**Background**

Workshops that assemble and repair heavy machines need a travelling overhead crane with a driver's cab. One hook lifts machines; a small, fast one handles parts. The halls are dusty and reach 40 °C. The works' own electricians do the repairs and cannot repair power electronics.

**Goals**

- Lift 32 t and 5 t, never both fully loaded at once, at duty class A5.
- Lift at least 10.5 m (32 t) and 12.5 m (5 t). The large hook's saddle rises to within 0.9 m below rail top.
- Speeds of at least 6.5 m/min (32 t), 17.5 m/min (5 t), 38 m/min across the hall and 80 m/min along it.
- Bring the large hook within 3.8 m of either rail's centre, and the small one within 4.3 m.
- The driver sees the load wherever it can be lowered.
- A bridge wheel can be changed with the crane on its runway.

**Constraints**

- Rails QU70, 16.5 m between centres. Each crane comes with 15 m of runway, with end stops and power supply; the owner extends it.
- Supply: 380 V, 50 Hz, three phases and earth.
- Room: 2.8 m above rail top, 280 mm outside each rail's centre. Cab and fixed parts hang at most 3.3 m below rail top.
- The driver boards from a hall landing 2.7 m below rail top.
- Crane mass up to 36 t without runway; static wheel load up to 270 kN.
- Midspan deflection under trolley and rated load: at most span/800.
- Hoist brakes hold 1.5 times the rated load, and all brakes close if power or one phase fails. Ropes have a safety factor of 5.
- If a hook's upper limit fails, a second, independent device stops it.
- From full speed with full load, the crane stops short of the end stops.
- Proof load: 125% at rest, 110% moving.
- Road sections at most 4 m wide; the main structure is joined on site without welding.
- 40 cranes a year, middle price class.

The designer's answer:

**1. What the loads ask for**

32 t is 314 kN. I allow 10 t for the trolley with its blocks and 22 t for the rest of the crane. The worst wheel load comes with the trolley at the left buffers, where the main hook is 2,045 mm from the rail. That end then takes 0.876 × 42 t + 11 t = 47.8 t, or a mean of 234 kN on each of its two wheels. At midspan each girder carries half of 42 t, which is 206 kN.

**2. Girders set by stiffness**

Each girder is a welded box 1,050 mm deep, with 650 × 12 flanges and 6 mm webs. Its second moment of area is about 5.28 × 10⁹ mm⁴. With the whole 206 kN at midspan, PL³/48EI gives 17.4 mm; the limit is 20.6 mm. A box 900 mm deep in the same plates would sink about 24.5 mm, so it loses. The load-carrying plates are S355 and the diaphragms S235.

The trolley rail stands midway between webs 594 mm apart. Full diaphragms at most 1,080 mm apart, with short ones between them, carry the wheel loads to the webs. The girder is shallower at its ends, where bending is small, and so meets the end carriage.

**3. A bridge that travels in two halves**

Bolting each girder to two complete end carriages would need four heavy site joints. I weld half a carriage to each end of each girder and bolt the halves at mid-carriage, which leaves two joints. The far half is 3.44 m wide with its landing.

At a wheel load of 234 kN the joint carries 234 × 1.175 = 275 kN m. Over 0.81 m between flanges that is 340 kN, or 57 kN for each of six M24 bolts, shared by two friction faces. Whether they hold without slipping isn't shown: the bolts' class, their preload and the finish of the faces must be set and the slip load worked out before release. Each joint has 32 bolts. Tapped backing plates take them, so nobody has to hold nuts inside the box.

**4. Wheels that roll out along the rail**

Treads are 100 mm wide on a 70 mm rail head, which leaves 15 mm of float each side. Bridge wheels are Ø700 and trolley wheels Ø400, in 42CrMo4 on C45 axles. Cast-steel corner housings bolt upward and backward onto milled seats. With buffer and sweep off and the carriage jacked 40 mm, an undriven wheel set leaves through the slot in the end plate. A driven one must first lose its coupling half, for which the reducer has to be moved back, and its inner bearing cover; both would catch the walkway's kerb.

One motor for both ends of the bridge would need a line shaft most of the span long, with bearings all along it. Two separate 7.5 kW drives avoid that. The trolley is short enough for one motor and two line shafts.

**5. Eight falls for 32 t**

Four falls would pull 78.5 kN each and put 52 kN m on the same drum. The gear ratio would be near 79, or 8.9 in each of two stages. Eight falls pull 39.2 kN each and need 26 kN m and a ratio of 39.28.

- **Rope and drum:** rope 18 on a Ø650 cast-steel drum. Hoop stress under the grooves is 39,240/(20 × 25) = 78 MPa.
- **Turns:** one turn lifts 525 mm, so 12.0 m takes 22.9 of the 27 grooves and leaves four dead turns.
- **Power:** the 55 kW motor at 560 rpm lifts at 7.5 m/min, which takes 39 kW at the hook.
- **Small hoist:** four falls of rope 12, a Ø400 drum and 22 kW.

Both ends of each rope wind onto the drum, so the hook does not wander along it. The large hoist's upper sheaves sit mostly inside the trolley frame, which gains hook height.

**6. Brakes on the safe side of the shaft**

The brake drum sits on the reducer's input, and a floating shaft leads on to the motor. If that shaft or its motor coupling breaks, the brake holds the load only once the motor is off. A speed switch on each drum must therefore open the line contactor. The main load needs 26.2 kN m/39.28 = 667 N m and the brake gives 1,600. The small hoist needs 160 N m and has 630.

Each drum rests on a barrel coupling and a self-aligning plummer block. A rigid drum on the reducer shaft would bend that shaft whenever the frame gave way. Here 2 mm of height error over 1.72 m is 0.07°, and the coupling allows 1.5°. A load cell under the plummer block senses overload.

**7. Control that site electricians can repair**

Inverters would give steadier low speeds, but the site cannot repair them. I use slip-ring motors, with resistor banks that shed the heat outside the motors. Cam controllers rated 100 A switch the small hoist and the travels directly. The main rotor carries 185 A, so contactors switch it.

Each brake thruster is wired across its motor's stator, so the springs close the brake whenever the motor is off. A phase relay drops the safety circuit if one phase fails. A rotary switch limits each hook; 50 mm higher, the block itself lifts a lever that opens the line contactor.

**8. Cab under the bridge**

A cab on the trolley would follow the load, but it would add mass to the trolley and could be boarded at only one trolley position. I hang it under the right end, beside the hook's path, with a glazed nose and the seat in the middle. Its platform meets the hall landing, and a stair leads up to the drives and cabinets. A cage at the other end, away from the driver, serves the current collectors.

**Making 40 a year**

- Girders, carriages, trolley frame and walkways: cut plate and sawn sections, welded. This needs no dedicated dies. Wheel seats are milled after welding.
- Corner housings: 160 a year of each of four kinds, which pays for patterns. They have 1° of draft and 4 mm of stock on machined faces.
- Gear cases: grey iron, split through the shafts. Lid and base are machined as a pair and stay together.
- Pinions: 20MnCr5, hobbed, case-hardened and ground on their seats. Gear wheels: 42CrMo4, hobbed in the quenched and tempered state.
- Wheels: forged, then turned. Drums and sheaves: cast, then turned.
- Hooks: forged in 34CrNiMo6, then turned and threaded.
- Cab and cabinets: laser-cut sheet, folded where needed.
- Bought: motors, brakes, travel reducers, couplings, bearings, ropes, rails, switchgear, glass and seat.

**Assembly**

1. Lay the girder's top plate down, add diaphragms and webs, and close it with the bottom plate.
2. Weld on the half carriages and trolley rails; fit wheel sets, walkways and drives.
3. Bolt the halves together, fit cabinets and resistors, and set the bridge on its runway.
4. Hang the cage, cab and stair, then draw in the cables.
5. Build the trolley with its winches and lift it on.
6. Reeve the blocks; set brakes and limits.

**Check against the brief**

| Target | Verdict |
|---|---|
| 32 t and 5 t, A5; proof loads | To be tested; no load test shows A5, so the fatigue life of welds, gears and bearings has still to be calculated |
| Lift | Met: 12.0 and 14.0 m |
| Large hook's height | Met: saddle 795 mm below rail top |
| Speeds | Met at rated motor speed: 7.5, 19.8, 43 and 89 m/min |
| Hook approach | Met at the limit switches: 3.40 and 3.88 m at the worse ends; at the cab's end only with the hook in use below the cab floor, or with the key held |
| View of the load | Missed: the cab floor is solid, so a low hook right beside the cab needs a signaller. A camera under the cab must show the load there on a screen inside |
| Wheel change | Met for the two near wheels, with 40 mm of jacking; to be tested for the two driven ones |
| Rails, supply | Met: QU70 at 16.5 m; 380 V, four conductors |
| Room | Met: 2,490 mm above, 245 mm outside, 2,925 mm below |
| Landing | Height met: platform 2,690 mm below rail top. Its edge is 910 mm inside the rail's centre, so the hall landing must reach there |
| Mass | Estimated 32 t; to be weighed |
| Wheel load | Mean 234 kN; the far side is heavier, so to be weighed |
| Deflection | Met: 17.4 mm |
| Hoist brakes | Met: 2.4 and 3.9 times the load, before the block's weight |
| Closing on power or phase loss | To be tested |
| Rope factor 5 | To be certified: order at least 210 and 65 kN breaking load |
| Second upper stop | Provided on both hooks; to be tested. Not yet independent on the small one: both its stops act through the line contactor, and fail together if that welds shut. Its rotary switch must get a contactor of its own |
| Stopping | Missed by the sum, and still to be tested: the brakes alone need 2.6 m of the 2.7 m run-out, and the last 0.1 m lasts 0.07 s, less than a thruster takes to close. At the 36 t allowed they need 2.8 m. The limit vanes must start 0.4 m earlier, to leave a tenth in hand, and 1.5 m more for each second a thruster takes, which costs travel. The trolley's brake needs 0.40 m of its 0.80 m run-out, so its thruster must close within 0.56 s; this is to be timed with full load |
| Road width, site joint | Met: far half 3.44 m, trolley 3.78 m, main structure bolted; light parts such as stair, cage, conductor guard, cable duct, tow arm and end-carriage handrails are still welded on site |
| Dust and 40 °C | To be tested; the cab is cooled and the cabinet doors are sealed |
| Repair on site | Met: contactors, cam controllers and resistors switch the motors; a failed PLC is replaced whole |
| Price class | Not costed; bought parts and shop hours have to be priced first |

Trade-offs I accept:

- On the supplied 15 m of runway, the limits as drawn leave only 2.75 m of travel. The buffer spacers below cut this to 2.1 m at most, and the earlier vanes take 0.8 m, and 3 m more for each second the brakes need to close. At about 0.4 s nothing is left, and the crane can travel only once the owner has extended the runway.
- The landing at the head of the stair stands 630 mm beyond the far buffers, so a neighbouring crane or wall needs that room. Spacers must carry these buffers past the landing by more than their stroke, at the cost of as much travel.
- Beside the cab, loads wider than about 1.8 m must stay below it. While the hook in use is above the cab floor, an interlock must stop the trolley half the longest load's length short of the cab, and stop hoisting beyond that point. A held key lets narrow loads pass, with the bridge locked until they are clear, as its braking would swing them into the cab.
- Near the top, the two main falls from the drum lean about 16° and draw the hook slightly toward the drum.
- The collectors stay live when the crane's isolator is off. They are opened only with the runway supply locked off. A padlockable switch for this must come with the runway.

I have yet to draw these seven changes into the model below. All of them protect people, so I release no crane before they are in.

design.py (build123d, millimetres) builds the pieces and their assembly, and ends with product, the parts list, where each made piece names the folder of its shop programs. Part 1 of 10:

FILE: design.py
"""Double girder overhead crane with cab: 32 t and 5 t hooks on a span of 16.5 m.

x runs along the bridge, y along the runway. Heights are counted from the top of the runway rails.
"""
import math
from collections import namedtuple
from contextlib import contextmanager
from functools import cache, partial
from types import SimpleNamespace

from build123d import *


class Sizes(SimpleNamespace):
    """The named sizes of one unit."""
    __hash__ = object.__hash__


# ---------------------------------------------------------------- sizes: runway
SPAN = 16500
RAIL_TOP = 5000
RAIL_HEIGHT, RAIL_HEAD, RAIL_FOOT, RAIL_TOE = 120, 70, 120, 15  # crane rail QU70
RUNWAY = 15000  # a piece of the hall's runway
SOLE_WIDTH, SOLE_T = 300, 10
RUNWAY_CLIP_PITCH, CLIP_WIDTH = 600, 80
STOP_T, STOP_RIB_T, STOP_RIB_OFFSET, STOP_WIDTH = 20, 12, 114, 260
RUNWAY_STOP_TOP, RUNWAY_STOP_BASE, RUNWAY_STOP_NOSE = 930, 620, 120
CONDUCTOR_X, CONDUCTOR_Z, EARTH_Z, CONDUCTOR_LEG = -7980, (-200, -530, -860), -1190, 50
CONDUCTOR_Y, CONDUCTOR_LENGTH = 1200, 12000
HANGER_Y, HANGER_T, INSULATOR = range(-5000, 5001, 2500), 15, 150
SHROUD, SHROUD_RIB, SHROUD_SLOT, SHROUD_BARB = (24, 38), (28, 18), (8.5, 18), 0.8  # width and depth of a live rail's insulation

# ---------------------------------------------------------------- sizes: girders (straight, without their camber of 16 mm
GAUGE = 2300
GIRDER_TOP, GIRDER_BOTTOM, GIRDER_END_BOTTOM = 850, -200, 112
FLANGE_WIDTH, FLANGE_T = 650, 12
WEB_GAP, WEB_T = 594, 6
TAPER_FROM, TAPER_TO, TAPER_RADIUS = 6780, 7650, 46
WEB_SPLICE, FLANGE_SPLICE = 4550, 5290
BAY = 1080
DIAPHRAGM_T, DIAPHRAGM_GAP, SHORT_DIAPHRAGM, SHORT_DIAPHRAGM_T = 6, 50, 320, 8
STIFFENER, STIFFENER_LENGTH, STIFFENER_DROP = 50, 12000, 400
TROLLEY_STOP_X, TROLLEY_STOP_TOP = 7860, 1440
TROLLEY_STOP, TROLLEY_STOP_T, TROLLEY_STOP_SLOPE = (400, 320), 15, 210
EDGE_BREAK = 0.5  # all free edges of cut steel plate are dressed with a hand grinder before painting, and are drawn square
GUSSET, SNIPE = 300, 15  # snipe: the corner that a rib leaves open for the seam behind it

# ---------------------------------------------------------------- sizes: end carriages and wheels
CARRIAGE_WIDTH, CARRIAGE_FLANGE, CARRIAGE_END = 440, 460, 2560
CARRIAGE_TOP, CARRIAGE_BOTTOM = 920, 100
CARRIAGE_WEB_T, CARRIAGE_FLANGE_T, CARRIAGE_END_T = 8, 10, 15
CARRIAGE_DIAPHRAGMS = (850, 1450, 1900)
SEAT_RIB_T, SEAT_RIB_ARCH = 20, 40
HAND_HOLE, HAND_HOLE_Z = 150, 410
SPLICE_GAP, SPLICE_LENGTH, WEB_SPLICE_PLATE, SPLICE_T, BACKING_T, SPLICE_BOLT = 2, 540, (400, 460), 10, 25, 24
FLANGE_SPLICE_HOLES = [(x, s * y) for x in (-130, 130) for s in (-1, 1) for y in (60, 140, 220)]
WEB_SPLICE_HOLES = [(x, y) for x in (-130, 130) for y in (-170, 170)]
WHEELBASE = 4650
BUFFER_Z, BUFFER_LENGTH, BUFFER_FLANGE, BUFFER_FLANGE_D = 790, 220, 12, 250
JACKING = 40  # with the carriage raised so far and the sweep off, a wheel set rolls out along the rail
BUFFER_HOLES = [(x, y) for x in (-75, 75) for y in (-75, 75)]
SWEEP_REACH, SWEEP_WIDTH, SWEEP_T, SWEEP_BLADE, SWEEP_ARM = 155, 420, 10, (10, 40, 140), (520, 700, 900)
# pad: axle to the seats of the corner housing; near, far: its two faces from the middle of the wheel; stub: the driven end
BRIDGE_WHEEL = Sizes(name="Bridge", tread=700, flange=750, width=150, hub=170, hub_d=200, seat=120, bearing="22320",
                     boss=150, pad=190, leg=220, ear=35, near=110, far=220, bolt=20, bolt_at=192, bolt_length=60, seat_t=30, seat_end=235, stub=90, stub_hub=150)
TROLLEY_WHEEL = Sizes(name="Trolley", tread=400, flange=440, width=136, hub=140, hub_d=150, seat=95, bearing="22316",
                      boss=120, pad=140, leg=180, ear=30, near=85, far=175, bolt=16, bolt_at=154, bolt_length=50, seat_t=25, seat_end=190, stub=70, stub_hub=105)
TREAD_WIDTH, HOUSING_LIP, COVER_T = 100, 15, 15
CAST_STOCK, DRAFT, FORGING_DRAFT, BOLT_LAND, COVER_THREAD = 4, 1, 7, 47, 33
COUPLING_GAP = 5
NIPPLE, NIPPLE_SHANK, NIPPLE_TAP = (10, 1), 5.5, 10  # grease nipple DIN 71412

# ---------------------------------------------------------------- sizes: walkways, railings, festoon
DECK_Z, DECK_T, DECK_SEAM = 130, 5, 5 * BAY  # chequer plate drawn plain
STITCH_PITCH, STITCH_GAP = BAY / 3, 10
NEAR_EDGE, FAR_EDGE, WIDE_EDGE, LANDING_EDGE = -2150, 2700, 2950, 3370
WIDE_LEFT, LANDING_FROM, LANDING_TO = -4750, 3830, 4500
BRACKET_T, BRACKET_DEPTH, END_POST_X = 10, 220, 7280
DRIVE_BEARER, DRIVE_PLATE_T, OUTRIGGER_X, OUTRIGGER_DEPTH = (140, 70, 6), 20, 8008, 120  # the frame under a bridge drive
KERB_T, TOE_HEIGHT, TOE_DROP, KERB_HEIGHT, KERB_DROP = 6, 120, 20, 180, 70
POST_FOOT = 90  # the near posts reach so far under the deck, to their brackets
RAILING, PIPE, PIPE_WALL, PIPE_BEND = 1050, 33.7, 2.6, 100
POST, TRACK_POST, BOW_X, BOW_RADIUS, CORNER_BEND = 50, 60, 7800, 180, 70
CARRIAGE_RAIL_X, CARRIAGE_RAIL_Y, CARRIAGE_POSTS = 8410, 2495, (-2350, -800, 800, 2350)
TRACK_Y, TRACK_Z, TRACK_LENGTH = -2360, 1210, 8000
TRACK_HEIGHT, TRACK_WIDTH, TRACK_WEB, TRACK_FLANGE, TRACK_ARM = 100, 70, 5, 8, 250
CARRIER_X = (-1100, -260, 830, 2060, 3440, 4850, 6340)
TOW_X, ANCHOR_X = -1750, 7610
CARRIER_LENGTH, SADDLE_DROP, SADDLE_D, FESTOON_PITCH, FESTOON_LOOP, FESTOON_TAIL = 130, 120, 200, 25, 2480, 1340
MAST_Y, MAST, MAST_FOOT, TOW_ARM = -2480, 50, 1140, 80  # mast and towing clamp pass arms and posts with three times the trolley's side float
JUNCTION, JUNCTION_Z = (200, 500, 120), 1450
FEED_BOX, FEED_BOX_AT = (240, 300, 240), (7880, -1700)
CLEAT_HEIGHT, LANE_PITCH = 30, 60
LAMP_X, LAMP_Y, LAMP_D, LAMP_DROP, LAMP_STEM = (-4020, 2910), 2640, 440, 420, 28
HOOD_LEGS, HOOD_TOP, HOOD_FOOT, HOOD_WIDTH, HOOD_AT = (-195, 335), 270, 30, 200, 265  # about the shaft of a bridge motor
HOOD_SLOPE = (85, 150)  # the hood stands 75 over the brake's lever, which lifts 50, and slopes away under the rising cable tray
SHEET, DOOR_FOLD, DOOR_GAP, DOOR_STOP = 2, 18, 4, 40
TONGUE, TONGUE_LAP, TONGUE_GRIP, LATCH_SHIFT, LATCH_BARREL = 75, 15, 22.2, 65, 24
HINGE = Sizes(name="Hinge", kind="weld-on hinge", d=16, length=100, pin=9, knuckle=40, leaf=22, leaf_t=3)
SPRING_HINGE = Sizes(name="Spring hinge", kind="self-closing weld-on spring hinge", d=28, length=150, pin=12, knuckle=90, leaf=40, leaf_t=5)

# ---------------------------------------------------------------- sizes: cage, guard, cab, stair
CAGE_X, CAGE_Y, CAGE_FLOOR = (-7600, -6400), (2180, 2950), -1700
CAGE_POST, CAGE_BAR, CAGE_T, CAGE_PITCH, CAGE_HOOPS, HOOP_BEND = 60, 40, 5, 333, 6, 15
CAGE_CAP, CAGE_CAP_T, CAGE_CAP_OUT = 100, 10, 30
HATCH_AT, HATCH = (-6880, 2600), 560
LADDER_STILE, LADDER_BEND, RUNG, RUNG_PITCH, RUNGS = (50, 8), 24, (20, 400), 300, 5  # under the right edge of the hatch
GUARD_X, GUARD_Y, GUARD_BOTTOM, GUARD_PITCH, GUARD_POST, GUARD_BAR = -7630, 1030, -1010, 335, 70, 40
CAB_Y, CAB_HALF, NOSE_HALF = 1600, 625, 275
CAB_NOSE, CAB_CHIN, CAB_SHOULDER, CAB_REAR = 4430, 4640, 5120, 6730
CAB_FLOOR, CAB_HEIGHT, CAB_WAIST = -2850, 2380, 1200
CAB_POST, CAB_SILL, CAB_ROOF_T = 50, 70, 3
CAB_HANGER, CAB_HANGER_T, CAB_LUG, CAB_BOLT_PITCH = 80, 15, 220, 80
LOWER_WINDOW, UPPER_WINDOW, SIDE_WINDOW, WINDOW_RADIUS = (55, 1140), (1310, 2060), (95, 685), 75
GLASS_T, STRIP_T, STRIP_LAP, STRIP_WEB, STRIP_WIDTH = 5, 16, 10, 7, 27
DOOR_Y, DOOR_SILL, DOOR_HEIGHT, DOOR_RIB, RIB_FOOT, JAMB_LAP = (1540, 2080), 190, 1900, 20, 200, 7
PLATFORM_Z, PLATFORM_FROM, PLATFORM_TO, PLATFORM_STAIR, PLATFORM_BACK = -2695, 5830, 7340, 6520, 3427
GATE_Y = (2480, 3080)
PLATFORM_TOE = 100
STAIR_POSTS, STAIR_POST_LAP = (165, 1550, 2730), 140  # so far under the head of the stair, each across the ends of the treads
STAIR_Y, STRINGER_T, STEPS, TREAD, TREAD_FLANGE, TREAD_T = (2795, 3355), 8, 12, 200, 40, 4
COOLER, COOLER_AT = (380, 300, 300), (7050, 1210)
COOLER_LINE, COOLER_LINE_D, COOLER_LINE_OFF = [(5960, -830), (6130, -900), (6330, -1600), (6730, -2300), (6950, -2480)], 24, 45
COOLER_LOOP, COOLER_LOOP_OFF = [(6370, -460), (6465, -540), (6495, -690), (6465, -810), (6350, -880), (6200, -855), (6010, -805)], 35
INDOOR, INDOOR_AT, INDOOR_BAR_T = (700, 260, 190), (6240, -740), 10
SEAT_X, CONSOLE_X, CONSOLE_HEIGHT, LEVER_OFFSET, FLOOR_BOLTS = 5100, 5000, 680, 50, 400
SEAT_WIDTH, CONSOLE_OFFSETS = 430, (-315, 315)  # the driver sits in the middle of the glazed nose, a console at each hand
CONSOLE_PLAN, CONSOLE_GLANDS, BUTTON_X, STOP_STROKE = (340, 190), 29, 125, 5
MAT, MAT_X, EXTINGUISHER_AT, BELL_AT, BELL_STEM = (500, 1050, 5), 6410, (6450, -2550), (5900, -1950), 20

# ---------------------------------------------------------------- sizes: circuit and cables
Net = namedtuple("Net", "name mm2 amps")  # mm2: of its wires in a cabinet; amps: r.m.s. at 40% duty
Cable = namedtuple("Cable", "name kind d nets lane", defaults=[0])  # lane: its y in the trays


def nets(names, mm2=1, amps=0.1, prefix=""):
    return tuple(Net(prefix + name, mm2, amps) for name in names.split())


PHASES, EARTH = "L1 L2 L3", nets("PE", 1.5, 0)
SUPPLY, ISOLATED, PROTECTED, SWITCHED = (nets(PHASES, 70, 120, prefix) for prefix in ("", "1", "2", "3"))
MOTORS = {"main": (35, 73), "aux": (16, 29), **dict.fromkeys(("left", "right", "trolley"), (4, 11))}  # stators: 115, 46 and 18 A while they run
RINGS = {"main": (70, 117), "aux": (16, 44), **dict.fromkeys(("left", "right", "trolley"), (4, 17))}  # rotors: 185, 70 and 27 A
BUS = {feeder: nets(PHASES, *size, "3") for feeder, size in (("main", MOTORS["main"]), ("aux", MOTORS["aux"]), ("travel", (10, 33)))}
FED, STATOR, ROTOR = ({motor: nets(names, *size, f"{motor} ") for motor, size in sizes.items()} for names, sizes in ((PHASES, MOTORS), ("U V W", MOTORS), ("K L M", RINGS)))
STARTING = {motor: nets("K L M R1 R2 R3", mm2, amps / 2, f"{motor} ") for motor, (mm2, amps) in RINGS.items()}
TAP_OFF, PRIMARY, LIGHTING = nets(PHASES, 2.5, 4.7, "2"), nets(PHASES, 1.5, 4.7, "4"), nets("L N", 1.5, 7.8)
PLUS, MINUS = nets("+24V", amps=3), nets("0V", amps=3)
# the two channels of the safety relay, side by side: as they leave it, behind each switch, and as they come back
SAFETY_OUT, SAFETY_BACK = nets("S11 S21"), nets("S12 S22")
MAIN_CLEAR, AUX_CLEAR, HATCH_SHUT, DOOR_SHUT, GATE_SHUT = (nets("1 2", prefix=f"{name} ") for name in ("main-clear", "aux-clear", "hatch", "door", "gate"))
S33, START, S34, ENABLE, PHASES_SOUND = map(nets, "S33 start S34 enable phases-sound".split())
NOTCHES, AUX_WAYS = nets("up down 2 3 4", prefix="notch "), nets("up down", prefix="aux lever ")
TRAVEL_WAYS, TRAVEL_LIMITS = (nets("near far left right", prefix=prefix) for prefix in ("lever ", "limit "))
HOIST_LIMITS = {name: nets("top bottom load", prefix=f"{name.lower()} limit ") for name in ("Main", "Aux")}
COMMANDS = nets("line raise lower 1 2 3", amps=0.02, prefix="command ")  # from the PLC to the interposing relays
LINE_COIL, REVERSING_COILS, ROTOR_COILS = (nets(names, 1.5, 0.2, "coil ") for names in ("line", "raise lower", "1 2 3"))  # 220 V
COIL_FEED, COIL_RETURN = nets("L", 1.5, 0.8, "coil "), nets("N", 1.5, 0.8)
DC = nets("+24V 0V")  # what switches and sensors draw
SUPPLY_LINE = Cable("Supply", "70 mm2 flex", 46.5, SUPPLY + nets("PE", 35, 0), 1547)
EARTH_BOND = Cable("Earth", "16 mm2 flex", 7.3, nets("PE", 16, 0))
HOIST_FEED = Cable("Main hoist feed", "4x35", 27.5, BUS["main"] + EARTH, 1585)
HOIST_CONTROL = Cable("Main hoist control", "7x1.5", 10.2, REVERSING_COILS + ROTOR_COILS + COIL_RETURN, 1606)
MAIN_STATOR = Cable("Main stator", "4x35", 27.5, STATOR["main"] + EARTH, 1553)
MAIN_ROTOR = Cable("Main rotor", "3x70", 31.2, ROTOR["main"], 1585)
ROTOR_STEPS = [Cable(f"Rotor step {k}", "3x70", 31.2, nets("K L M", *RINGS["main"], f"step {k} "), lane) for k, lane in enumerate((1585, 1620, 1585), 1)]
AUX_FEED = Cable("Aux hoist feed", "4x10", 16.6, FED["aux"] + EARTH, 1729)
AUX_LINE = Cable("Aux hoist", "7x16", 26.4, STATOR["aux"] + ROTOR["aux"] + EARTH, 1616)
AUX_STEPS = Cable("Aux resistors", "7x10", 22, STARTING["aux"] + EARTH, 1616)
TRAVEL_FEED = Cable("Travel feed", "10x4", 17.3, FED["left"] + FED["right"] + FED["trolley"] + EARTH, 1710)
TRAVEL_STEPS = Cable("Travel resistors", "19x2.5", 19.4, STARTING["left"] + STARTING["right"] + STARTING["trolley"] + EARTH, 1684)
TROLLEY_LINE = Cable("Cross travel", "7x4", 20, STATOR["trolley"] + ROTOR["trolley"] + EARTH, 1642)
TROLLEY_CONTROL = Cable("Trolley control", "14x1 screened", 12.5, DC + SAFETY_OUT + HOIST_LIMITS["Main"] + AUX_CLEAR + HOIST_LIMITS["Aux"] + EARTH, 1531)
LEFT_LEAD, RIGHT_LEAD, TROLLEY_LEAD = (Cable(f"{m.capitalize()} travel motor", "7x4", 20, STATOR[m] + ROTOR[m] + EARTH, lane)
                                       for m, lane in (("left", 1655), ("right", 1665), ("trolley", 0)))
MAIN_LEAD, RING_LEAD, AUX_LEAD = MAIN_STATOR._replace(name="Main motor"), MAIN_ROTOR._replace(name="Main slip rings"), AUX_LINE._replace(name="Aux motor")
MAIN_LEADS = {MAIN_LEAD: 20, RING_LEAD: -20}  # side by side on the tow arm
TROLLEY_FEEDS = (TROLLEY_CONTROL, MAIN_STATOR, MAIN_ROTOR, AUX_LINE, TROLLEY_LINE)
# in the festoon the thick lines are split, so that they bend in its loops; the main rotor's two cables share its current
HALF_ROTOR = tuple(net._replace(amps=net.amps / 2) for net in ROTOR["main"])
LOOPED = (TROLLEY_CONTROL, Cable("Main stator", "3x35", 24, STATOR["main"]), *(Cable(f"Main rotor {k}", "4x25", 24, HALF_ROTOR + EARTH) for k in (1, 2)),
          Cable("Aux stator", "4x10", 16.6, STATOR["aux"] + EARTH), Cable("Aux rotor", "3x16", 17.7, ROTOR["aux"]), TROLLEY_LINE)
FESTOON = [c._replace(name=f"{c.name} festoon", lane=(len(LOOPED) // 2 - k) * FESTOON_PITCH) for k, c in enumerate(LOOPED)]  # side by side on the saddles
THRUSTER_LEAD = Cable("thruster", "4x1.5", 8, EARTH)
CAB_CONTROL = Cable("Cab control", "25x1", 15.6, DC + SAFETY_OUT + S33 + START + AUX_CLEAR + NOTCHES + HATCH_SHUT + AUX_WAYS + SAFETY_BACK + TRAVEL_WAYS + EARTH, 1747)
CONSOLE_LINK = Cable("Console link", "7x1", 8.9, DC[:1] + S33 + nets("neutral") + TRAVEL_WAYS)
COOLER_LEAD = Cable("Cooler", "white 3x1.5", 7.1, nets("L N", 1.5, 4.1) + EARTH, 1768)
LAMP_LEADS = [Cable(f"{end} lamp", "3x1.5", 7.1, nets("L N", 1.5, 1.2) + EARTH, lane) for end, lane in (("Left", 1634), ("Right", 1803))]
LIMIT_LEADS = [Cable(net.name.capitalize(), "3x0.5", 5.1, (*DC, net), lane) for net, lane in zip(TRAVEL_LIMITS, (1610, 1617, 1624, 1785))]
LONG_LIMITS, CROSS_LIMITS = LIMIT_LEADS[:2], LIMIT_LEADS[2:]
HATCH_LEAD = Cable("Hatch switch", "6x0.34", 6, AUX_CLEAR + DC + HATCH_SHUT, 1603)
DOOR_LEAD = Cable("Door switch", "6x0.34", 6, HATCH_SHUT + DC + DOOR_SHUT)
GATE_LEAD = Cable("Gate switch", "6x0.34", 6, DOOR_SHUT + DC + GATE_SHUT)
HOIST_SENSORS = {name: Cable(f"{name} hoist limit", "7x0.75", 8.1, DC + limits + EARTH) for name, limits in HOIST_LIMITS.items()}
ULTIMATE_LEADS = {name: Cable(f"{name} ultimate limit", "5x0.75", 7, channels + EARTH) for name, channels in (("Main", SAFETY_OUT + MAIN_CLEAR), ("Aux", MAIN_CLEAR + AUX_CLEAR))}
LOAD_LEADS = {name: Cable(f"{name} load limiter", "3x0.75", 7, DC + limits[-1:]) for name, limits in HOIST_LIMITS.items()}
BELL_LEAD = Cable("Bell", "2x0.75", 5.6, nets("bell 0V", amps=0.5))

# ---------------------------------------------------------------- sizes: cable ways, cabinets and switches
TRAY_X, TRAY_Y, TRAY_WIDTH, TRAY_HEIGHT, TRAY_T, SIDE_TRAY = (-1250, 5750), 1520, 300, 60, 3, (150, 5900)
RAMP, RAMP_WIDTH, RAMP_LAP, RAMP_FOOT, RAMP_CLEAT, CLEAT_WALL = 1980, 160, 20, (120, 80, 20), 1700, 5
TRAY_TIE, TIE_HOLE, TIE_LEVELS, DECK_TIE_Y = 350, 8, (18, 36), -100
SWERVE, SWERVE_X = 17, (-6400, -6600)  # three leads move over in their tray, to pass the bed of the left drive
CROSS_DUCT, CROSS_DUCT_X, CONDUIT, CONDUIT_WALL, CONDUIT_BEND = (140, 60, 2900), 8250, 21.3, 2, 60
LAMP_CONDUIT_Y, GATE_CONDUIT_Y, GATE_CONDUIT_END = (1880, 2530), (2150, 2440), 6200
SUPPLY_OPENING, CAB_OPENING, SUPPLY_CONDUITS = (-7660, 1515, -7470, 1610), (5770, 1585, 6190, 1785), (35, 16)
COLLECTOR_POST, EARTH_TIE, COLLECTOR_TAILS = 60, (-18, -780), (95, 115, 85, 58)  # tails: from the drop of each core to its collector
RISER, RISER_X, RISER_CABLES, DROP_PITCH, FLOOR_DUCT = (310, 145), 5980, 30, 32, (60, 920)
CONSOLE_DUCT, CONSOLE_DUCTS, HOIST_GLANDS = 580, {"Travel": (-315, 190, 60), "Hoist": (455, 290, 235)}, (25, 65)  # from the middle of the cab, width, height
DROPS = [CAB_CONTROL, AUX_FEED, AUX_STEPS, AUX_LINE, TRAVEL_FEED, TRAVEL_STEPS, LEFT_LEAD, TROLLEY_LINE, RIGHT_LEAD]  # through the cab's roof, along x
GLAND, GLAND_PITCH, GLAND_DEPTH = 15, 38, 2.4  # the depth in cable diameters
CABINET_BACK, CABINET, PLINTH, ARCH, CAP_T, MEMBRANE_T = 1480, (700, 400, 1500), 300, (310, 200), 3, 4
PANEL, PANEL_FOOT, PANEL_T, LUG, EARTH_STUD = (620, 45, 1380), 100, 3, 20, 130
ISOLATOR_LEVEL, ISOLATOR_SHAFT, ISOLATOR_SHAFT_Z = 550, 12, 50  # its shaft runs out through the side wall
DOOR_SEAL, SEAL_INSET = (20, 18), 4  # width and free height; the shut door squeezes it to 16
CONTROL_TRUNK, TRUNK, OUTER_TRUNK = -280, 252, 284
COLUMN, TRUNK_TIES, STRIP_LEVEL, STRIP_WAY, FEEDER_WAY = 145, (470, 720, 970, 1370), 270, 420, 385
DIN_RAIL, DIN_HEIGHT, DIN_BARB, RAIL_LENGTHS = 35, 7.5, 0.6, {"Long rail": 520, "Short rail": 320}  # top-hat rail EN 60715
TERMINAL_PITCH, PARTITION = {70: 20, 35: 16, 16: 12, 4: 6, 1.5: 3.5, 1: 3.5}, 0.5
# switchgear: width, height, depth, height of the front, depth of the shoulders, poles, their pitch
Device = namedtuple("Device", "width height depth nose shoulder poles pitch railed", defaults=[True])
DEVICES = {"Main isolator": Device(130, 140, 90, 80, 65, 3, 35, False), "Main breaker": Device(105, 161, 86, 100, 68, 3, 35, False),
           "Line contactor": Device(120, 180, 170, 100, 100, 3, 35, False),
           "Reversing contactor": Device(170, 160, 150, 90, 100, 6, 28, False), "Transformer": Device(190, 190, 180, 110, 135, 5, 12, False),
           "Distribution block": Device(110, 100, 80, 50, 60, 9, 11), "Rotor contactor": Device(70, 140, 152, 84, 106, 3, 22),
           **dict.fromkeys(("Aux breaker", "Travel breaker", "Control breaker"), Device(53.4, 85, 68, 45, 44, 3, 17.8)),
           "Power supply": Device(40, 125, 113, 100, 100, 3, 10), "Safety relay": Device(22.5, 100, 115, 80, 95, 6, 3.6), "Logic controller": Device(150, 100, 75, 70, 55, 23, 6),
           "Phase relay": Device(22.5, 90, 80, 50, 60, 3, 7), "Interposing relays": Device(43.4, 90, 80, 50, 60, 7, 6.2)}
# on a mounting plate x runs to the right as one faces it, from its middle, and y up from the cabinet's floor
SUPPLY_CABINET = Sizes(name="Supply", x=-850, swing=158, rails=[("Long rail", -10, 1330), ("Short rail", -95, 1050)],
                       strip=[HOIST_FEED, EARTH_BOND, SUPPLY_LINE, AUX_FEED, TRAVEL_FEED, LONG_LIMITS[0], LAMP_LEADS[0], LONG_LIMITS[1], CROSS_LIMITS[0], HATCH_LEAD,
                              HOIST_CONTROL, TROLLEY_CONTROL, COOLER_LEAD, CROSS_LIMITS[1], LAMP_LEADS[1], CAB_CONTROL],
                       bolted=[("Main isolator", COLUMN, ISOLATOR_LEVEL), ("Main breaker", COLUMN, 790), ("Line contactor", COLUMN, 1055), ("Transformer", -155, 690)],
                       railed=[[("Distribution block", COLUMN), ("Aux breaker", 40), *(("Travel breaker", x) for x in (-30, -100, -170)),
                                ("Phase relay", -210), ("Interposing relays", -245)],
                               [("Control breaker", 30), ("Power supply", -32), ("Safety relay", -80), ("Logic controller", -175)]])
HOIST_CABINET = Sizes(name="Hoist", x=0, swing=174, rails=[("Short rail", -100, 680)], strip=[HOIST_FEED, MAIN_STATOR, EARTH_BOND, HOIST_CONTROL, *ROTOR_STEPS],
                      bolted=[("Main breaker", 108, 980), ("Reversing contactor", 150, 680)], railed=[[("Rotor contactor", x) for x in (-10, -90, -170)]])
RESISTOR_X, RESISTOR, RESISTOR_FOOT = {"Main": 780, "Aux": 1600, "Travel": 2420}, (700, 380, 1300), 35
SWITCH_STOP, SWITCH_OFFSET, SWITCH_GAP, SWITCH_LENGTH = (50, 160, 20), 13, 1, 60
LIMIT_D, LIMIT_NOSE, LIMIT_TAIL, LIMIT_GAP = 30, 75, 25, 10
LONG_LIMIT_X, LONG_LIMIT_Y = (-7930, -7820), 1700  # a switch and a vane for each way
RUNWAY_VANE, RUN_OUT = (80, 2900, 3), 2700
CROSS_LIMIT_X, CROSS_LIMIT_Y, LIMIT_ARM, TROLLEY_VANE, TROLLEY_VANE_X = (-5800, 5550), 1390, (50, 165), (1100, 100, 6), -850

# ---------------------------------------------------------------- sizes: trolley
TROLLEY_X = (-2530, 1080)
TROLLEY_AXLES = (-2260, 540)
TROLLEY_TOP, TROLLEY_BOTTOM, TROLLEY_T, TROLLEY_WEB_T, TROLLEY_END_T = 1500, 1040, 10, 8, 15
CROSS_BEAMS, CROSS_BEAM_WIDTH, SHEAVE_WEB_X, MOTOR_WEB_X = (-1500, -110), 200, -650, 800
SIDE_HOLE = (70, 1300, 130)
SLING_HOLE, SLING_HOLE_Y = 60, 700
TROLLEY_BUFFER, TROLLEY_BUFFER_Z = 125, 1370
TROLLEY_RAIL_HALF = 900

# ---------------------------------------------------------------- sizes: drives
BEARINGS = {"22210": (50, 90, 23), "22212": (60, 110, 28), "22218": (90, 160, 40), "22228": (140, 250, 68), "22312": (60, 130, 46),
            "22316": (80, 170, 58), "22320": (100, 215, 73), "6212": (60, 110, 22), "6220": (100, 180, 34),
            "51210": (50, 78, 22), "51220": (100, 150, 38)}  # bore, outside, width
# spherical roller bearings: corner, roller, rollers in a row, kN, kg
ROLLERS = {"22210": (1.1, 9.6, 18, 104, 0.63), "22212": (1.5, 12, 17, 156, 1.15), "22218": (2, 16.8, 18, 325, 3.4), "22228": (3, 26.4, 18, 710, 14),
           "22312": (2.1, 16.8, 14, 310, 3.1), "22316": (2.1, 21.6, 14, 490, 6.6), "22320": (3, 27.6, 14, 815, 13.5)}
# thrust ball bearings: bore of the housing washer, corner, ball, balls, grams of the three parts
BALLS = {"51210": (52, 1, 11.906, 15, (136.9, 92.5, 140.6)), "51220": (103, 1.1, 20.637, 17, (814, 550, 836))}
SN516 = Sizes(name="SN516", bore=70, height=95, top=177, length=315, width=120, sole=90, foot=32, span=260, bolt=20, seat=140, kg=(9.5, 3.9))
SN520 = Sizes(name="SN520", bore=90, height=112, top=218, length=380, width=160, sole=110, foot=40, span=320, bolt=24, seat=180, kg=(17.6, 8.6))
# DIN 6885: shaft up to, key width, key height, depth in the shaft, depth in the hub
KEYS = [(44, 12, 8, 5, 3.3), (50, 14, 9, 5.5, 3.8), (58, 16, 10, 6, 4.3), (65, 18, 11, 7, 4.4), (75, 20, 12, 7.5, 4.9), (85, 22, 14, 9, 5.4),
        (95, 25, 14, 9, 5.4), (110, 28, 16, 10, 6.4), (130, 32, 18, 11, 7.4), (150, 36, 20, 12, 8.4), (170, 40, 22, 13, 9.4)]
TWIN_KEYS = 150  # a thicker shaft has two keys, opposite each other
HEXAGONS = {6: (10, 4, 5.2), 8: (13, 5.3, 6.8), 12: (18, 7.5, 10.8), 16: (24, 10, 14.8), 20: (30, 12.5, 18), 24: (36, 15, 21.5)}  # across flats, head, nut
SHAFT_SEALS = {50: (72, 8), 60: (80, 8), 90: (110, 12), 140: (170, 12)}  # DIN 3760: outside, width
FOOT_BOLTS = {12: 40, 16: 50, 20: 60, 24: 70}  # lengths
TIGHT, SHRUNK, JOURNAL = 0.04, 0.09, 0.02  # interference of a wheel or coupling, of a gear that is shrunk on, and of a bearing
KEYWAY_RADIUS, KEY_CHAMFER, BORE_LEAD_IN = 0.5, 0.6, 1
RELIEFS, RELIEF_SLOPE = [(80, 0.8, 0.3, 2.5), (250, 1.2, 0.4, 4)], 15  # DIN 509 E: shaft up to, radius, depth, width
# slip-ring crane motors on IEC feet 160M, 200L and 280M; entries: the sides of the terminal box that have glands
TRAVEL_MOTOR = Sizes(name="Travel", frame="160M", kw=7.5, rpm=940, kg=160, height=160, across=254, along=210, first=108, bolt=12, foot=20, shaft=48, end=110, d=325, length=648,
                     cable=TROLLEY_LEAD, entries=(-1, 1))
AUX_MOTOR = Sizes(name="Aux", frame="200L", kw=22, rpm=964, kg=320, height=200, across=318, along=305, first=133, bolt=16, foot=25, shaft=60, end=140, d=405, length=835,
                  cable=AUX_LEAD, entries=(1,))
MAIN_MOTOR = Sizes(name="Main", frame="280M", kw=55, rpm=560, kg=850, height=280, across=457, along=419, first=190, bolt=20, foot=35, shaft=85, end=170, d=535, length=1145,
                   cable=MAIN_LEAD, entries=(1,))
TRAVEL_BRAKE = Sizes(name="Travel", d=200, width=75, lining=70, height=160, bolt=12, base=20, torque=200, kg=27)
AUX_BRAKE = Sizes(name="Aux", d=315, width=118, lining=110, height=230, bolt=16, base=25, torque=630, kg=90)
MAIN_BRAKE = Sizes(name="Main", d=400, width=150, lining=140, height=280, bolt=20, base=35, torque=1600, kg=165)
# two-stage helical reducers: centres and teeth are those of the fast and the slow stage
PRESSURE_ANGLE, PROFILE_SHIFT, BACKLASH, GEAR_GAP, PINION_EXTRA = 20, 0.35, 0.5, 10, 3
ROOT_FILLET = ((0.2, 0.89), (0.08, 0.75), (0, 0.35))  # modules over the root, share of the gap
BRIDGE_GEAR = Sizes(name="Bridge", centres=(150, 200), teeth=((18, 81), (16, 83)), radii=(175, 90), height=190, feet=(-130, 280), case_kg=105, ends=(-1,),
                    wheel=BRIDGE_WHEEL)
TROLLEY_GEAR = Sizes(name="Trolley", centres=(260, 260), teeth=((18, 81), (14, 85)), radii=(232, 222), height=260, feet=(-70, 260), case_kg=145, ends=(-1, 1),
                     wheel=TROLLEY_WHEEL)
TRAVEL = Sizes(name="Travel", motor=TRAVEL_MOTOR, brake=TRAVEL_BRAKE, half=100, wall=12, foot_half=160, foot_holes=132, foot=30,
               input_d=40, input_hub=80, input_end=250, output_shoulder=135, floating=0, bed=25, pad=30)
# shafts: bearing, body and wheel seat of the input, middle and output shaft
# spline: module and teeth on the end of the output shaft, and the lengths of the centring seat and the neck behind them
# barrels: count, diameter, length and pitch circle of the rollers in the drum coupling
MAIN = Sizes(name="Main", kg=32000, falls=8, rope=18, range=(-1100, 10900), motor=MAIN_MOTOR, brake=MAIN_BRAKE,
             x=-580, y=-1060, z=1940, side=1, centres=(300, 450), modules=(6, 8), teeth=((13, 86), (16, 95)), faces=(110, 170), radii=(410, 200), wall=15,
             half=245, height=320, feet=(-340, 250, 820), foot_half=255, foot_holes=218, foot=35, foot_bolt=24, lip=25, oil=35, sight=(-150, -220), drain=-200, hood=(130, 440),
             shafts=(("22312", 66, 0), ("22316", 108, 95), ("22228", 165, 170)), input_d=55, input_hub=110, input_end=405, input_ring=4, floating=560, spline=(3, 41, 30, 28),
             output_d=130, output_hub=170, drum=650, drum_half=740, shell=25, disc=40, pitch=20, grooves=27, first_groove=160, first_turn=2, clamp_bolt=16, clamp_groove=20,
             spigot=280, barrels=(18, 26, 36, 220), drum_bolts=(8, 20, 360), drum_flange=30, stub=120, plummer=SN520, plummer_y=980, stool=20,
             block=(-1000, -850), sheave=560, rim=620, sheave_hub=86, sheave_bearing="6220", guard=660, band=(180, 360), cap=(60, 100), hook=1, hook_drop=965, turned_from=281, thrust="51220", thrust_z=-560)
AUX = Sizes(name="Aux", kg=5000, falls=4, rope=12, range=(-2500, 11500), motor=AUX_MOTOR, brake=AUX_BRAKE,
            x=25, y=980, z=1830, side=-1, centres=(200, 300), modules=(4, 6), teeth=((16, 83), (14, 85)), faces=(70, 120), radii=(278, 130), wall=12,
            half=172, height=300, feet=(-220, 170, 560), foot_half=190, foot_holes=160, foot=35, foot_bolt=20, lip=25, oil=14, sight=(-150, -110), drain=-170, hood=(110, 600),
            shafts=(("22210", 57, 0), ("22212", 73, 70), ("22218", 104, 105)), input_d=45, input_hub=85, input_end=337, input_ring=0, floating=730, spline=(2, 37, 20, 22),
            output_d=80, output_hub=110, drum=400, drum_half=750, shell=20, disc=30, pitch=14, grooves=26, first_groove=130, first_turn=4, clamp_bolt=12, clamp_groove=12,
            spigot=180, barrels=(18, 16, 24, 140), drum_bolts=(6, 16, 250), drum_flange=25, stub=80, plummer=SN516, plummer_y=-1000, stool=15,
            block=(25, -2315), sheave=412, rim=460, sheave_hub=48, sheave_bearing="6212", guard=540, band=(170, 370), cap=(55, 125), hook=0.5, hook_drop=390, turned_from=346, thrust="51210", thrust_z=30)
CASE_FLANGE, BEARING_INSET, BEARER_PAD, BEARER_WIDTH, DRUM_STOOL_T = 50, 5, 30, 90, 20
END_FLOAT = 0.5  # of each bearing between its cover and the shoulder of the case, so that a warm shaft can grow
WHEEL_COLLAR, NECK_RADIUS, SPLINE_PLAY = (16, 20), 4, 0.1
BARREL_CROWN, BARREL_FLOAT, TILT_GAP = 1, 4, 2  # the drum may tilt by 1.5 degrees on its coupling, and shift along it
COVER_RIB, COVER_RECESS, LIFTING_EYE, DOWEL, DOWEL_LENGTH, DOWEL_OFFSET = 6, 3, 30, 12, 50, 35
DRAIN, SIGHT_GLASS, FILLER, PORT_WALL = (20, 1.5), (26, 1.5), (60, 2), 24  # threads of the oil ports
GROOVE_FLATS, CLAMP_LEADS, CLAMP_TOP, CLAMP_GAP, CLAMP_HEEL = 12, (15, 55, 95), 20, 3, 6  # the leads in degrees
LOAD_CELL, ROTARY_LIMIT, ROTARY_GAP, ROTARY_SHAFT, HOOD_SHOULDER = 80, (120, 110, 160), 62, (12, 24), 80
OLDHAM = (33, 48, 15)  # the coupling of a rotary limit: diameter, length, depth of each bore
# the ultimate limit of a hoist: case, its lever's length and plane, the striker at its end, and how far that hangs over the block at the working limit
ULTIMATE, ULTIMATE_LEVER, STRIKER, OVERRUN, LEVER_LIFT = (80, 110, 70), (450, 80), (30, 160), 50, 20
ULTIMATE_HOLES, ULTIMATE_HANGER, ULTIMATE_LANE = [(-52, 0), (52, 0)], (130, 10), 13
CELL_TOP, CELL_BASE = 30, 15  # the two plates of a load limiter

# ---------------------------------------------------------------- sizes: sheaves, blocks and hooks
SHEAVE_PITCH, SHEAVE_PIN, UPPER_SHEAVE_Z, CHEEK_T, GUARD_T = 90, 100, 1175, 20, 4
TRUNNION_DROP, TRUNNION, STRAP_WIDTH, STRAP_END = 610, (200, 140), 280, 780
TIE_BARS, END_TAP = [(-105, -370), (105, -370)], 42  # end tap: the thread in each end of a tie bar or crosshead
KEEPER_T, KEEPER_SEAT, KEEPER_HOLES = 10, 40, [(-40, 75), (40, 75)]
KEEPER_ROOM = 0.6  # at each side, in its slot: for the scatter of rolled plate and for the paint
AUX_SHEAVE_Y, AUX_CROSSHEAD, AUX_PIN, AUX_SPACER, EQUALISER_Z = 130, (120, 80, 196), 60, 4, 880
# sections of the main hook about the middle of its bowl: inner edge, outer edge, thickness
HOOK_SECTIONS = [((-55, 262), (55, 262), 110), ((-48, 212), (64, 226), 108), ((-12, 138), (104, 182), 108), ((46, 67), (168, 120), 112),
                 ((80, 0), (218, 0), 118), ((57, -57), (156, -156), 118), ((0, -80), (0, -220), 115), ((-57, -57), (-140, -140), 100),
                 ((-80, 0), (-174, 0), 78), ((-96, 54), (-164, 56), 56), ((-124, 104), (-156, 98), 30)]
HOOK_BOWL, HOOK_POINT, HOOK_THREAD, HOOK_NUT, LATCH_PIVOT, LATCH_LENGTH, LATCH_LEAN, LAND_CORNER = 160, 18, 90, (170, 90), (-76, 226), 150, 14, 6
SHANK_STOCK, SHANK_RUN_OUT, LUG_FILLET = 3.9, (10, 17), 6  # run-out: the cone from the forged neck to the turned shank
SPRING_PIN, SPRING_PIN_LENGTH, NUT_FLATS = 10, 60, 150
SLING_D, SLING_BIGHT, SLING_APART, BOWL_LOWEST = 24, 55, 12.5, 2
# the two loops of the sling, from over the hook down and up again: x, z
SLING_LOOPS = [[(-52, -300), (-95, -650), (-85, -1090), (-115, -1430), (-235, -1680), (-110, -1860), (35, -1985), (195, -1820), (30, -1640), (-30, -1360), (20, -920), (0, -500)],
               [(45, -400), (120, -820), (100, -1120), (125, -1390), (50, -1610), (30, -1820), (90, -2150), (40, -2318), (-75, -2020), (-130, -1730), (-75, -1460), (-35, -750)]]

# ---------------------------------------------------------------- sizes that follow
SIDES = (-1, 1)
GIRDER_END = (SPAN - CARRIAGE_WIDTH) / 2
WEB_FACE = GAUGE / 2 + WEB_GAP / 2 + WEB_T
WEB_TOP = GIRDER_TOP - FLANGE_T
TAPER = math.atan2(GIRDER_END_BOTTOM - GIRDER_BOTTOM, TAPER_TO - TAPER_FROM)
CARRIAGE_INSIDE = CARRIAGE_WIDTH - 2 * CARRIAGE_WEB_T
CARRIAGE_FACE = CARRIAGE_END + CARRIAGE_END_T
RUNWAY_STOP_Y = RUNWAY / 2 - RUNWAY_STOP_BASE
DECK_TOP = DECK_Z + DECK_T
WIDE_RIGHT = (LANDING_TO + GIRDER_END) / 2
LANDING_BRACKETS = (LANDING_FROM + POST / 2, LANDING_TO - BRACKET_T / 2)
POST_X = sorted(s * x for s in SIDES for x in (BAY, 3 * BAY, 5 * BAY, END_POST_X))
RAIL_LEVELS = (RAILING / 3, RAILING * 2 / 3, RAILING - PIPE / 2)
RAIL_INSET, RAIL_JOINT, WALKWAY_POST = PIPE / 2 - KERB_T, END_POST_X / 2, TRACK_Z + TRACK_HEIGHT - DECK_Z + POST_FOOT
CAB_TOP = CAB_FLOOR + CAB_HEIGHT + CAB_ROOF_T
CAB_BOLTS = [(GIRDER_BOTTOM - CAB_TOP + s * CAB_BOLT_PITCH) / 2 for s in SIDES]
CAB_LENGTH = CAB_REAR - CAB_SHOULDER
CAB_POST_X = (CAB_SHOULDER + CAB_POST / 2, CAB_REAR - CAB_POST / 2)
CAB_BRACKETS = [x + (CAB_HANGER + BRACKET_T) / 2 for x in CAB_POST_X]
CHEEK = math.hypot(CAB_SHOULDER - CAB_NOSE, CAB_HALF - NOSE_HALF)
CHIN_SHARE = (CAB_SHOULDER - CAB_CHIN) / (CAB_SHOULDER - CAB_NOSE)
CHIN_HALF = CAB_HALF - CHIN_SHARE * (CAB_HALF - NOSE_HALF)
CHIN_LENGTH = math.hypot(CAB_CHIN - CAB_NOSE, CAB_WAIST)
PLATFORM_FRONT, CAB_BACK = CAB_Y - CAB_HALF - SHEET - CAB_POST, CAB_Y + CAB_HALF + SHEET
PLATFORM_TOP, BOW_REACH = PLATFORM_Z + DECK_T, GATE_Y[1] - GATE_Y[0] - POST - DOOR_GAP - PIPE
STAIR_RUN, STAIR_RISE = PLATFORM_STAIR - LANDING_TO, DECK_TOP - PLATFORM_TOP
HOOP_LEVELS = [CAGE_FLOOR + max(k * CAGE_PITCH, CAGE_BAR / 2) for k in range(CAGE_HOOPS)]
CABINET_FLOOR, CABINET_DEPTH, TRAY_MIDDLE = DECK_TOP + PLINTH, CABINET[1] + DOOR_GAP + DOOR_FOLD, TRAY_Y + TRAY_WIDTH / 2
CABINET_LATCH, CAB_LATCH = (half - lap + TONGUE_LAP - TONGUE for half, lap in ((CABINET[0] / 2, DOOR_STOP), ((DOOR_Y[1] - DOOR_Y[0]) / 2, JAMB_LAP)))
RAMP_SLOPE = math.asin((CARRIAGE_TOP - DECK_TOP) / (RAMP - RAMP_LAP))
RAMP_X = (SPAN - CARRIAGE_FLANGE) / 2 - (RAMP - RAMP_LAP) * math.cos(RAMP_SLOPE)
RISER_Y, GATE_CONDUIT_Z = CAB_Y + CAB_HALF - RISER[1], PLATFORM_Z - CAB_SILL - CONDUIT / 2
DROP_Y, DROP_X = RISER_Y + RISER_CABLES, {c: RISER_X + (k - len(DROPS) // 2) * DROP_PITCH for k, c in enumerate([*DROPS, COOLER_LEAD])}
TROLLEY_AXLE_Z = GIRDER_TOP + RAIL_HEIGHT + TROLLEY_WHEEL.tread / 2
FRAME_LOW, FRAME_HIGH = TROLLEY_BOTTOM + TROLLEY_T, TROLLEY_TOP - TROLLEY_T
FRAME_INSIDE, FRAME_OUTSIDE = GAUGE / 2 - TROLLEY_WHEEL.far, GAUGE / 2 + TROLLEY_WHEEL.far
SHEAVE_GAP, SEAT_INSET = SHEAVE_PITCH - MAIN.sheave_hub, BEARING_INSET - END_FLOAT / 2
BLOCK_INSIDE, NEST_INSIDE = 2 * SHEAVE_PITCH + SHEAVE_GAP / 2, 1.5 * SHEAVE_PITCH + SHEAVE_GAP / 2
AUX_ROOM = AUX.sheave_hub / 2 + AUX_SPACER
SLING_Z = AUX.block[1] - AUX.hook_drop - math.sqrt(((AUX.hook * HOOK_BOWL - SLING_D) / 2) ** 2 - SLING_APART ** 2)
LONG_TRAVEL = RUNWAY_STOP_Y - CARRIAGE_FACE - SWEEP_T - BUFFER_LENGTH
CROSS_TRAVEL = (-TROLLEY_STOP_X - TROLLEY_X[0] + TROLLEY_BUFFER, TROLLEY_STOP_X - TROLLEY_X[1] - TROLLEY_BUFFER)

X, Y, UP = Vector(1, 0, 0), Vector(0, 1, 0), Vector(0, 0, 1)
CUT = Mode.SUBTRACT
S235, S355, C45, ALLOY, DC01 = "mild steel S235", "structural steel S355", "steel C45", "alloy steel 42CrMo4", "steel DC01"
GEAR_STEEL, IRON, CAST_STEEL = "case-hardening steel 20MnCr5", "cast iron", "cast steel"
YELLOW, RED, GREEN, DARK, GREY, STEEL = "#f2b005 paint", "#e8432f paint", "#2f5d50 paint", "#3a3f44 paint", "#b9bdb8 paint", "steel"
NYLON, RUBBER, PALE, SLATE = "PA6-GF30 V0", "rubber EPDM", "light grey plastic", "dark grey plastic"

# the cable glands of the bought units: diameter of the cable, place, way out
ENTRIES = {
    "Bridge terminal box": {c: (c.d, (x, (len(row) // 2 - k) * GLAND_PITCH, FEED_BOX[2]), UP) for x, row in ((0, FESTOON), (80, TROLLEY_FEEDS)) for k, c in enumerate(row)},
    "Trolley terminal box": {**{c: (c.d, (k % 3 * GLAND_PITCH - 76, 3 - JUNCTION[1] / 2, 15 + 12 * k), -Y) for k, c in enumerate(FESTOON)},
                             **{c: (c.d, (s * LANE_PITCH, TROLLEY_TOP + CLEAT_HEIGHT - JUNCTION_Z, 0), -UP) for s, c in zip(SIDES, (TROLLEY_LEAD, AUX_LEAD))},
                             **{c: (c.d, (x, TROLLEY_TOP + TOW_ARM + CLEAT_HEIGHT - JUNCTION_Z, 0), -UP) for c, x in MAIN_LEADS.items()},
                             **{c: (c.d, (s * 42, 0, 0), -UP) for s, c in zip(SIDES, ULTIMATE_LEADS.values())},
                             **{c: (c.d, (s * (JUNCTION[0] / 2 - 20), TROLLEY_TOP - 15 - JUNCTION_Z, 0), -UP) for s, c in zip(SIDES, HOIST_SENSORS.values())}},
    **{f"{h.name} rotary limit": {use: (leads[h.name].d, (s * 40, -ROTARY_LIMIT[1] / 2, z), -Y)
                                  for use, leads, s, z in (("supply", HOIST_SENSORS, 1, ROTARY_LIMIT[2] - 20), ("cell", LOAD_LEADS, -1, 20))} for h in (MAIN, AUX)},
    **{f"{h.name} load limiter": {"supply": (LOAD_LEADS[h.name].d, (-40, (CELL_BASE - CELL_TOP - LOAD_CELL) / 2, h.plummer.sole / 2), UP)} for h in (MAIN, AUX)},
    **{f"{name} resistor bank": {c: (c.d, (200 - 120 * k, c.lane - TRAY_MIDDLE, PLINTH), -UP) for k, c in enumerate(cables)}
       for name, cables in (("Main", [MAIN_ROTOR, *ROTOR_STEPS]), ("Aux", [AUX_STEPS]), ("Travel", [TRAVEL_STEPS]))},
    "Travel console": {c: (c.d, (CONSOLE_PLAN[0] / 2, (2.5 - k) * CONSOLE_GLANDS, 35), X) for k, c in enumerate([CONSOLE_LINK, *DROPS[4:]])},
    "Hoist console": {CONSOLE_LINK: (CONSOLE_LINK.d, (CONSOLE_PLAN[0] / 2, HOIST_GLANDS[0], 35), X),
                      **{c: (c.d, (CONSOLE_PLAN[0] / 2, HOIST_GLANDS[1], z), X)
                         for c, z in ((AUX_LINE, 40), (GATE_LEAD, 72), (DOOR_LEAD, 92), (AUX_STEPS, 124), (AUX_FEED, 159), (CAB_CONTROL, 190), (BELL_LEAD, 215))}},
    **{f"{m.name} motor": {(use, s): (d, (s * 0.25 * m.d, 0.58 * m.d, m.first + z), s * X)
                           for s in m.entries for use, d, z in (("supply", m.cable.d, 0.225 * m.d), ("thruster", THRUSTER_LEAD.d, 25), *more)}
       for m, more in ((TRAVEL_MOTOR, []), (AUX_MOTOR, []), (MAIN_MOTOR, [("rings", RING_LEAD.d, 180)]))},
    "Ultimate limit": {"supply": (ULTIMATE_LEADS["Main"].d, (0, ULTIMATE[1] / 2, ULTIMATE[2] / 2), Y)},
    **{f"{b.name} brake": {"supply": (THRUSTER_LEAD.d, (1.3 * b.d + 25, 0.1 * b.d + 50, 0), Y)} for b in (TRAVEL_BRAKE, AUX_BRAKE, MAIN_BRAKE)},
    "Lamp": {"supply": (LAMP_LEADS[0].d, (0, 0, LAMP_STEM), UP)},
    "Cooler indoor unit": {"supply": (COOLER_LEAD.d, (INDOOR_AT[0] - COOLER_LOOP[-1][0], COOLER_LOOP[-1][1] - INDOOR_AT[1], 0), -UP)},
}

# ---------------------------------------------------------------- the list of pieces
PIECES = {}


def title(function):
    return function.__name__.removeprefix("make_").replace("_", " ").capitalize()


def made(material, finish, **more):
    """Enters a piece that the shop makes."""
    def enter(function):
        PIECES[title(function)] = {"folder": function.__name__.removeprefix("make_"), "material": material, "finish": finish, **more}
        return function
    return enter


def bought(name, material, finish, kg=None, **more):
    """Enters a piece that is bought."""
    def enter(function):
        PIECES[title(function)] = {"bought": name, "material": material, "finish": finish, **({"grams": round(kg * 1000)} if kg else {}), **more}
        return function
    return enter


def thread(d, pitch, start, end, male=False):
    return {"male": male, "d": d, "pitch": pitch, "from": list(start), "to": list(end)}


# ---------------------------------------------------------------- sketches, features and stock shapes
def rect(x0, y0, x1, y1, radius=0):
    return [(x, y, radius) if radius else (x, y) for x, y in ((x0, y0), (x1, y0), (x1, y1), (x0, y1))]


def centred(width, height, radius=0):
    return rect(-width / 2, -height / 2, width / 2, height / 2, radius)


def circle_of(count, diameter, start=45):
    return [(diameter / 2 * math.cos(a), diameter / 2 * math.sin(a)) for a in (math.radians(start + 360 * k / count) for k in range(count))]


def sized(places, d):
    return [(x, y, d) for x, y in places]


def clearance(d):
    return d + (1 if d < 12 else 2)


def outline(points):
    """A face through the points; a third number rounds that corner."""
    with BuildSketch() as sketch:
        with BuildLine():
            Polyline(*[p[:2] for p in points], close=True)
        make_face()
        for x, y, radius in (p for p in points if len(p) == 3):
            fillet(sketch.vertices().sort_by_distance((x, y, 0))[0], radius)
    return sketch.sketch


def block(x0, x1, y0, y1, z0, z1, mode=Mode.ADD):
    with Locations(((x0 + x1) / 2, (y0 + y1) / 2, (z0 + z1) / 2)):
        Box(abs(x1 - x0), abs(y1 - y0), abs(z1 - z0), mode=mode)


def boss(d, start, axis, length, mode=Mode.ADD):
    with Locations(Plane(Vector(start), z_dir=axis)):
        Cylinder(d / 2, length, align=(Align.CENTER, Align.CENTER, Align.MIN), mode=mode)


def drill(d, starts, axis, depth):
    with Locations(*[Plane(Vector(start), z_dir=axis) for start in starts]):
        Cylinder(d / 2, depth, align=(Align.CENTER, Align.CENTER, Align.MIN), mode=CUT)


def prism(points, z0, z1, mode=Mode.ADD):
    extrude(Pos(0, 0, z0) * outline(points), z1 - z0, dir=UP, mode=mode)


def spin(profile, mode=Mode.ADD):
    """Revolves (radius, z) about the z axis."""
    revolve(Plane.XZ * outline(profile), Axis.Z, mode=mode)


def steps(start, *lengths, lead_in=2):
    """The profile of a shaft from z = start: (diameter, z at which it ends), with chamfered ends."""
    profile, z = [], start
    for d, end in lengths:
        profile += [(d / 2, z), (d / 2, end)]
        z = end
    first, last = profile[0][0], profile[-1][0]
    return [(0, start), (first - lead_in, start), (first, start + lead_in), *profile[1:-1], (last, z - lead_in), (last - lead_in, z), (0, z)]


def shoulders(profile):
    """The inside corners of a stepped shaft, each with the way along z in which its seat runs."""
    return {corner: math.copysign(1, end[1] - corner[1]) for way in (profile, profile[::-1]) for end, corner, rim in zip(way, way[1:], way[2:])
            if end[0] == corner[0] < rim[0] - 1 and rim[1] == corner[1]}


def relief(r, z, way):
    """The rounded groove in which the grinding wheel runs out, from the seat to the shoulder."""
    radius, depth, width = next(row[1:] for row in RELIEFS if round(2 * r) <= row[0])
    ramp = round(depth / math.tan(math.radians(RELIEF_SLOPE)), 1)
    return [(r, z + way * width), (r - depth, z + way * (width - ramp)), (r - depth, z, radius)]


def relieved(profile):
    ways = shoulders(profile)
    return [p for corner in profile for p in (relief(*corner, ways[corner])[::-round(ways[corner])] if corner in ways else [corner])]


def key_of(d):
    return next(row[1:] for row in KEYS if d <= row[0])


def key_length(d, hub):
    return max(n for n in (56, 70, 90, 100, 140, 160) if n <= min(hub - 10, max(d, 140)))


def key_turns(d):
    """Degrees about the shaft, from y to each key."""
    return (0, 180) if d > TWIN_KEYS else (0,)


def key_form(d, z, hub, mode):
    """A round-ended key on a shaft, or its seat, in the middle of a hub at z."""
    width, height, depth, _ = key_of(d)
    with BuildSketch(Plane((0, d / 2 - depth, z), x_dir=UP, z_dir=Y)) as slot:
        SlotOverall(key_length(d, hub), width)
    key = extrude(slot.sketch, height, dir=Y, mode=Mode.PRIVATE).solid()
    with Locations(*[Rot(0, 0, turn) for turn in key_turns(d)]):
        add(key.fillet(KEYWAY_RADIUS, key.edges().group_by(Axis.Y)[0]) if mode == CUT else key, mode=mode)
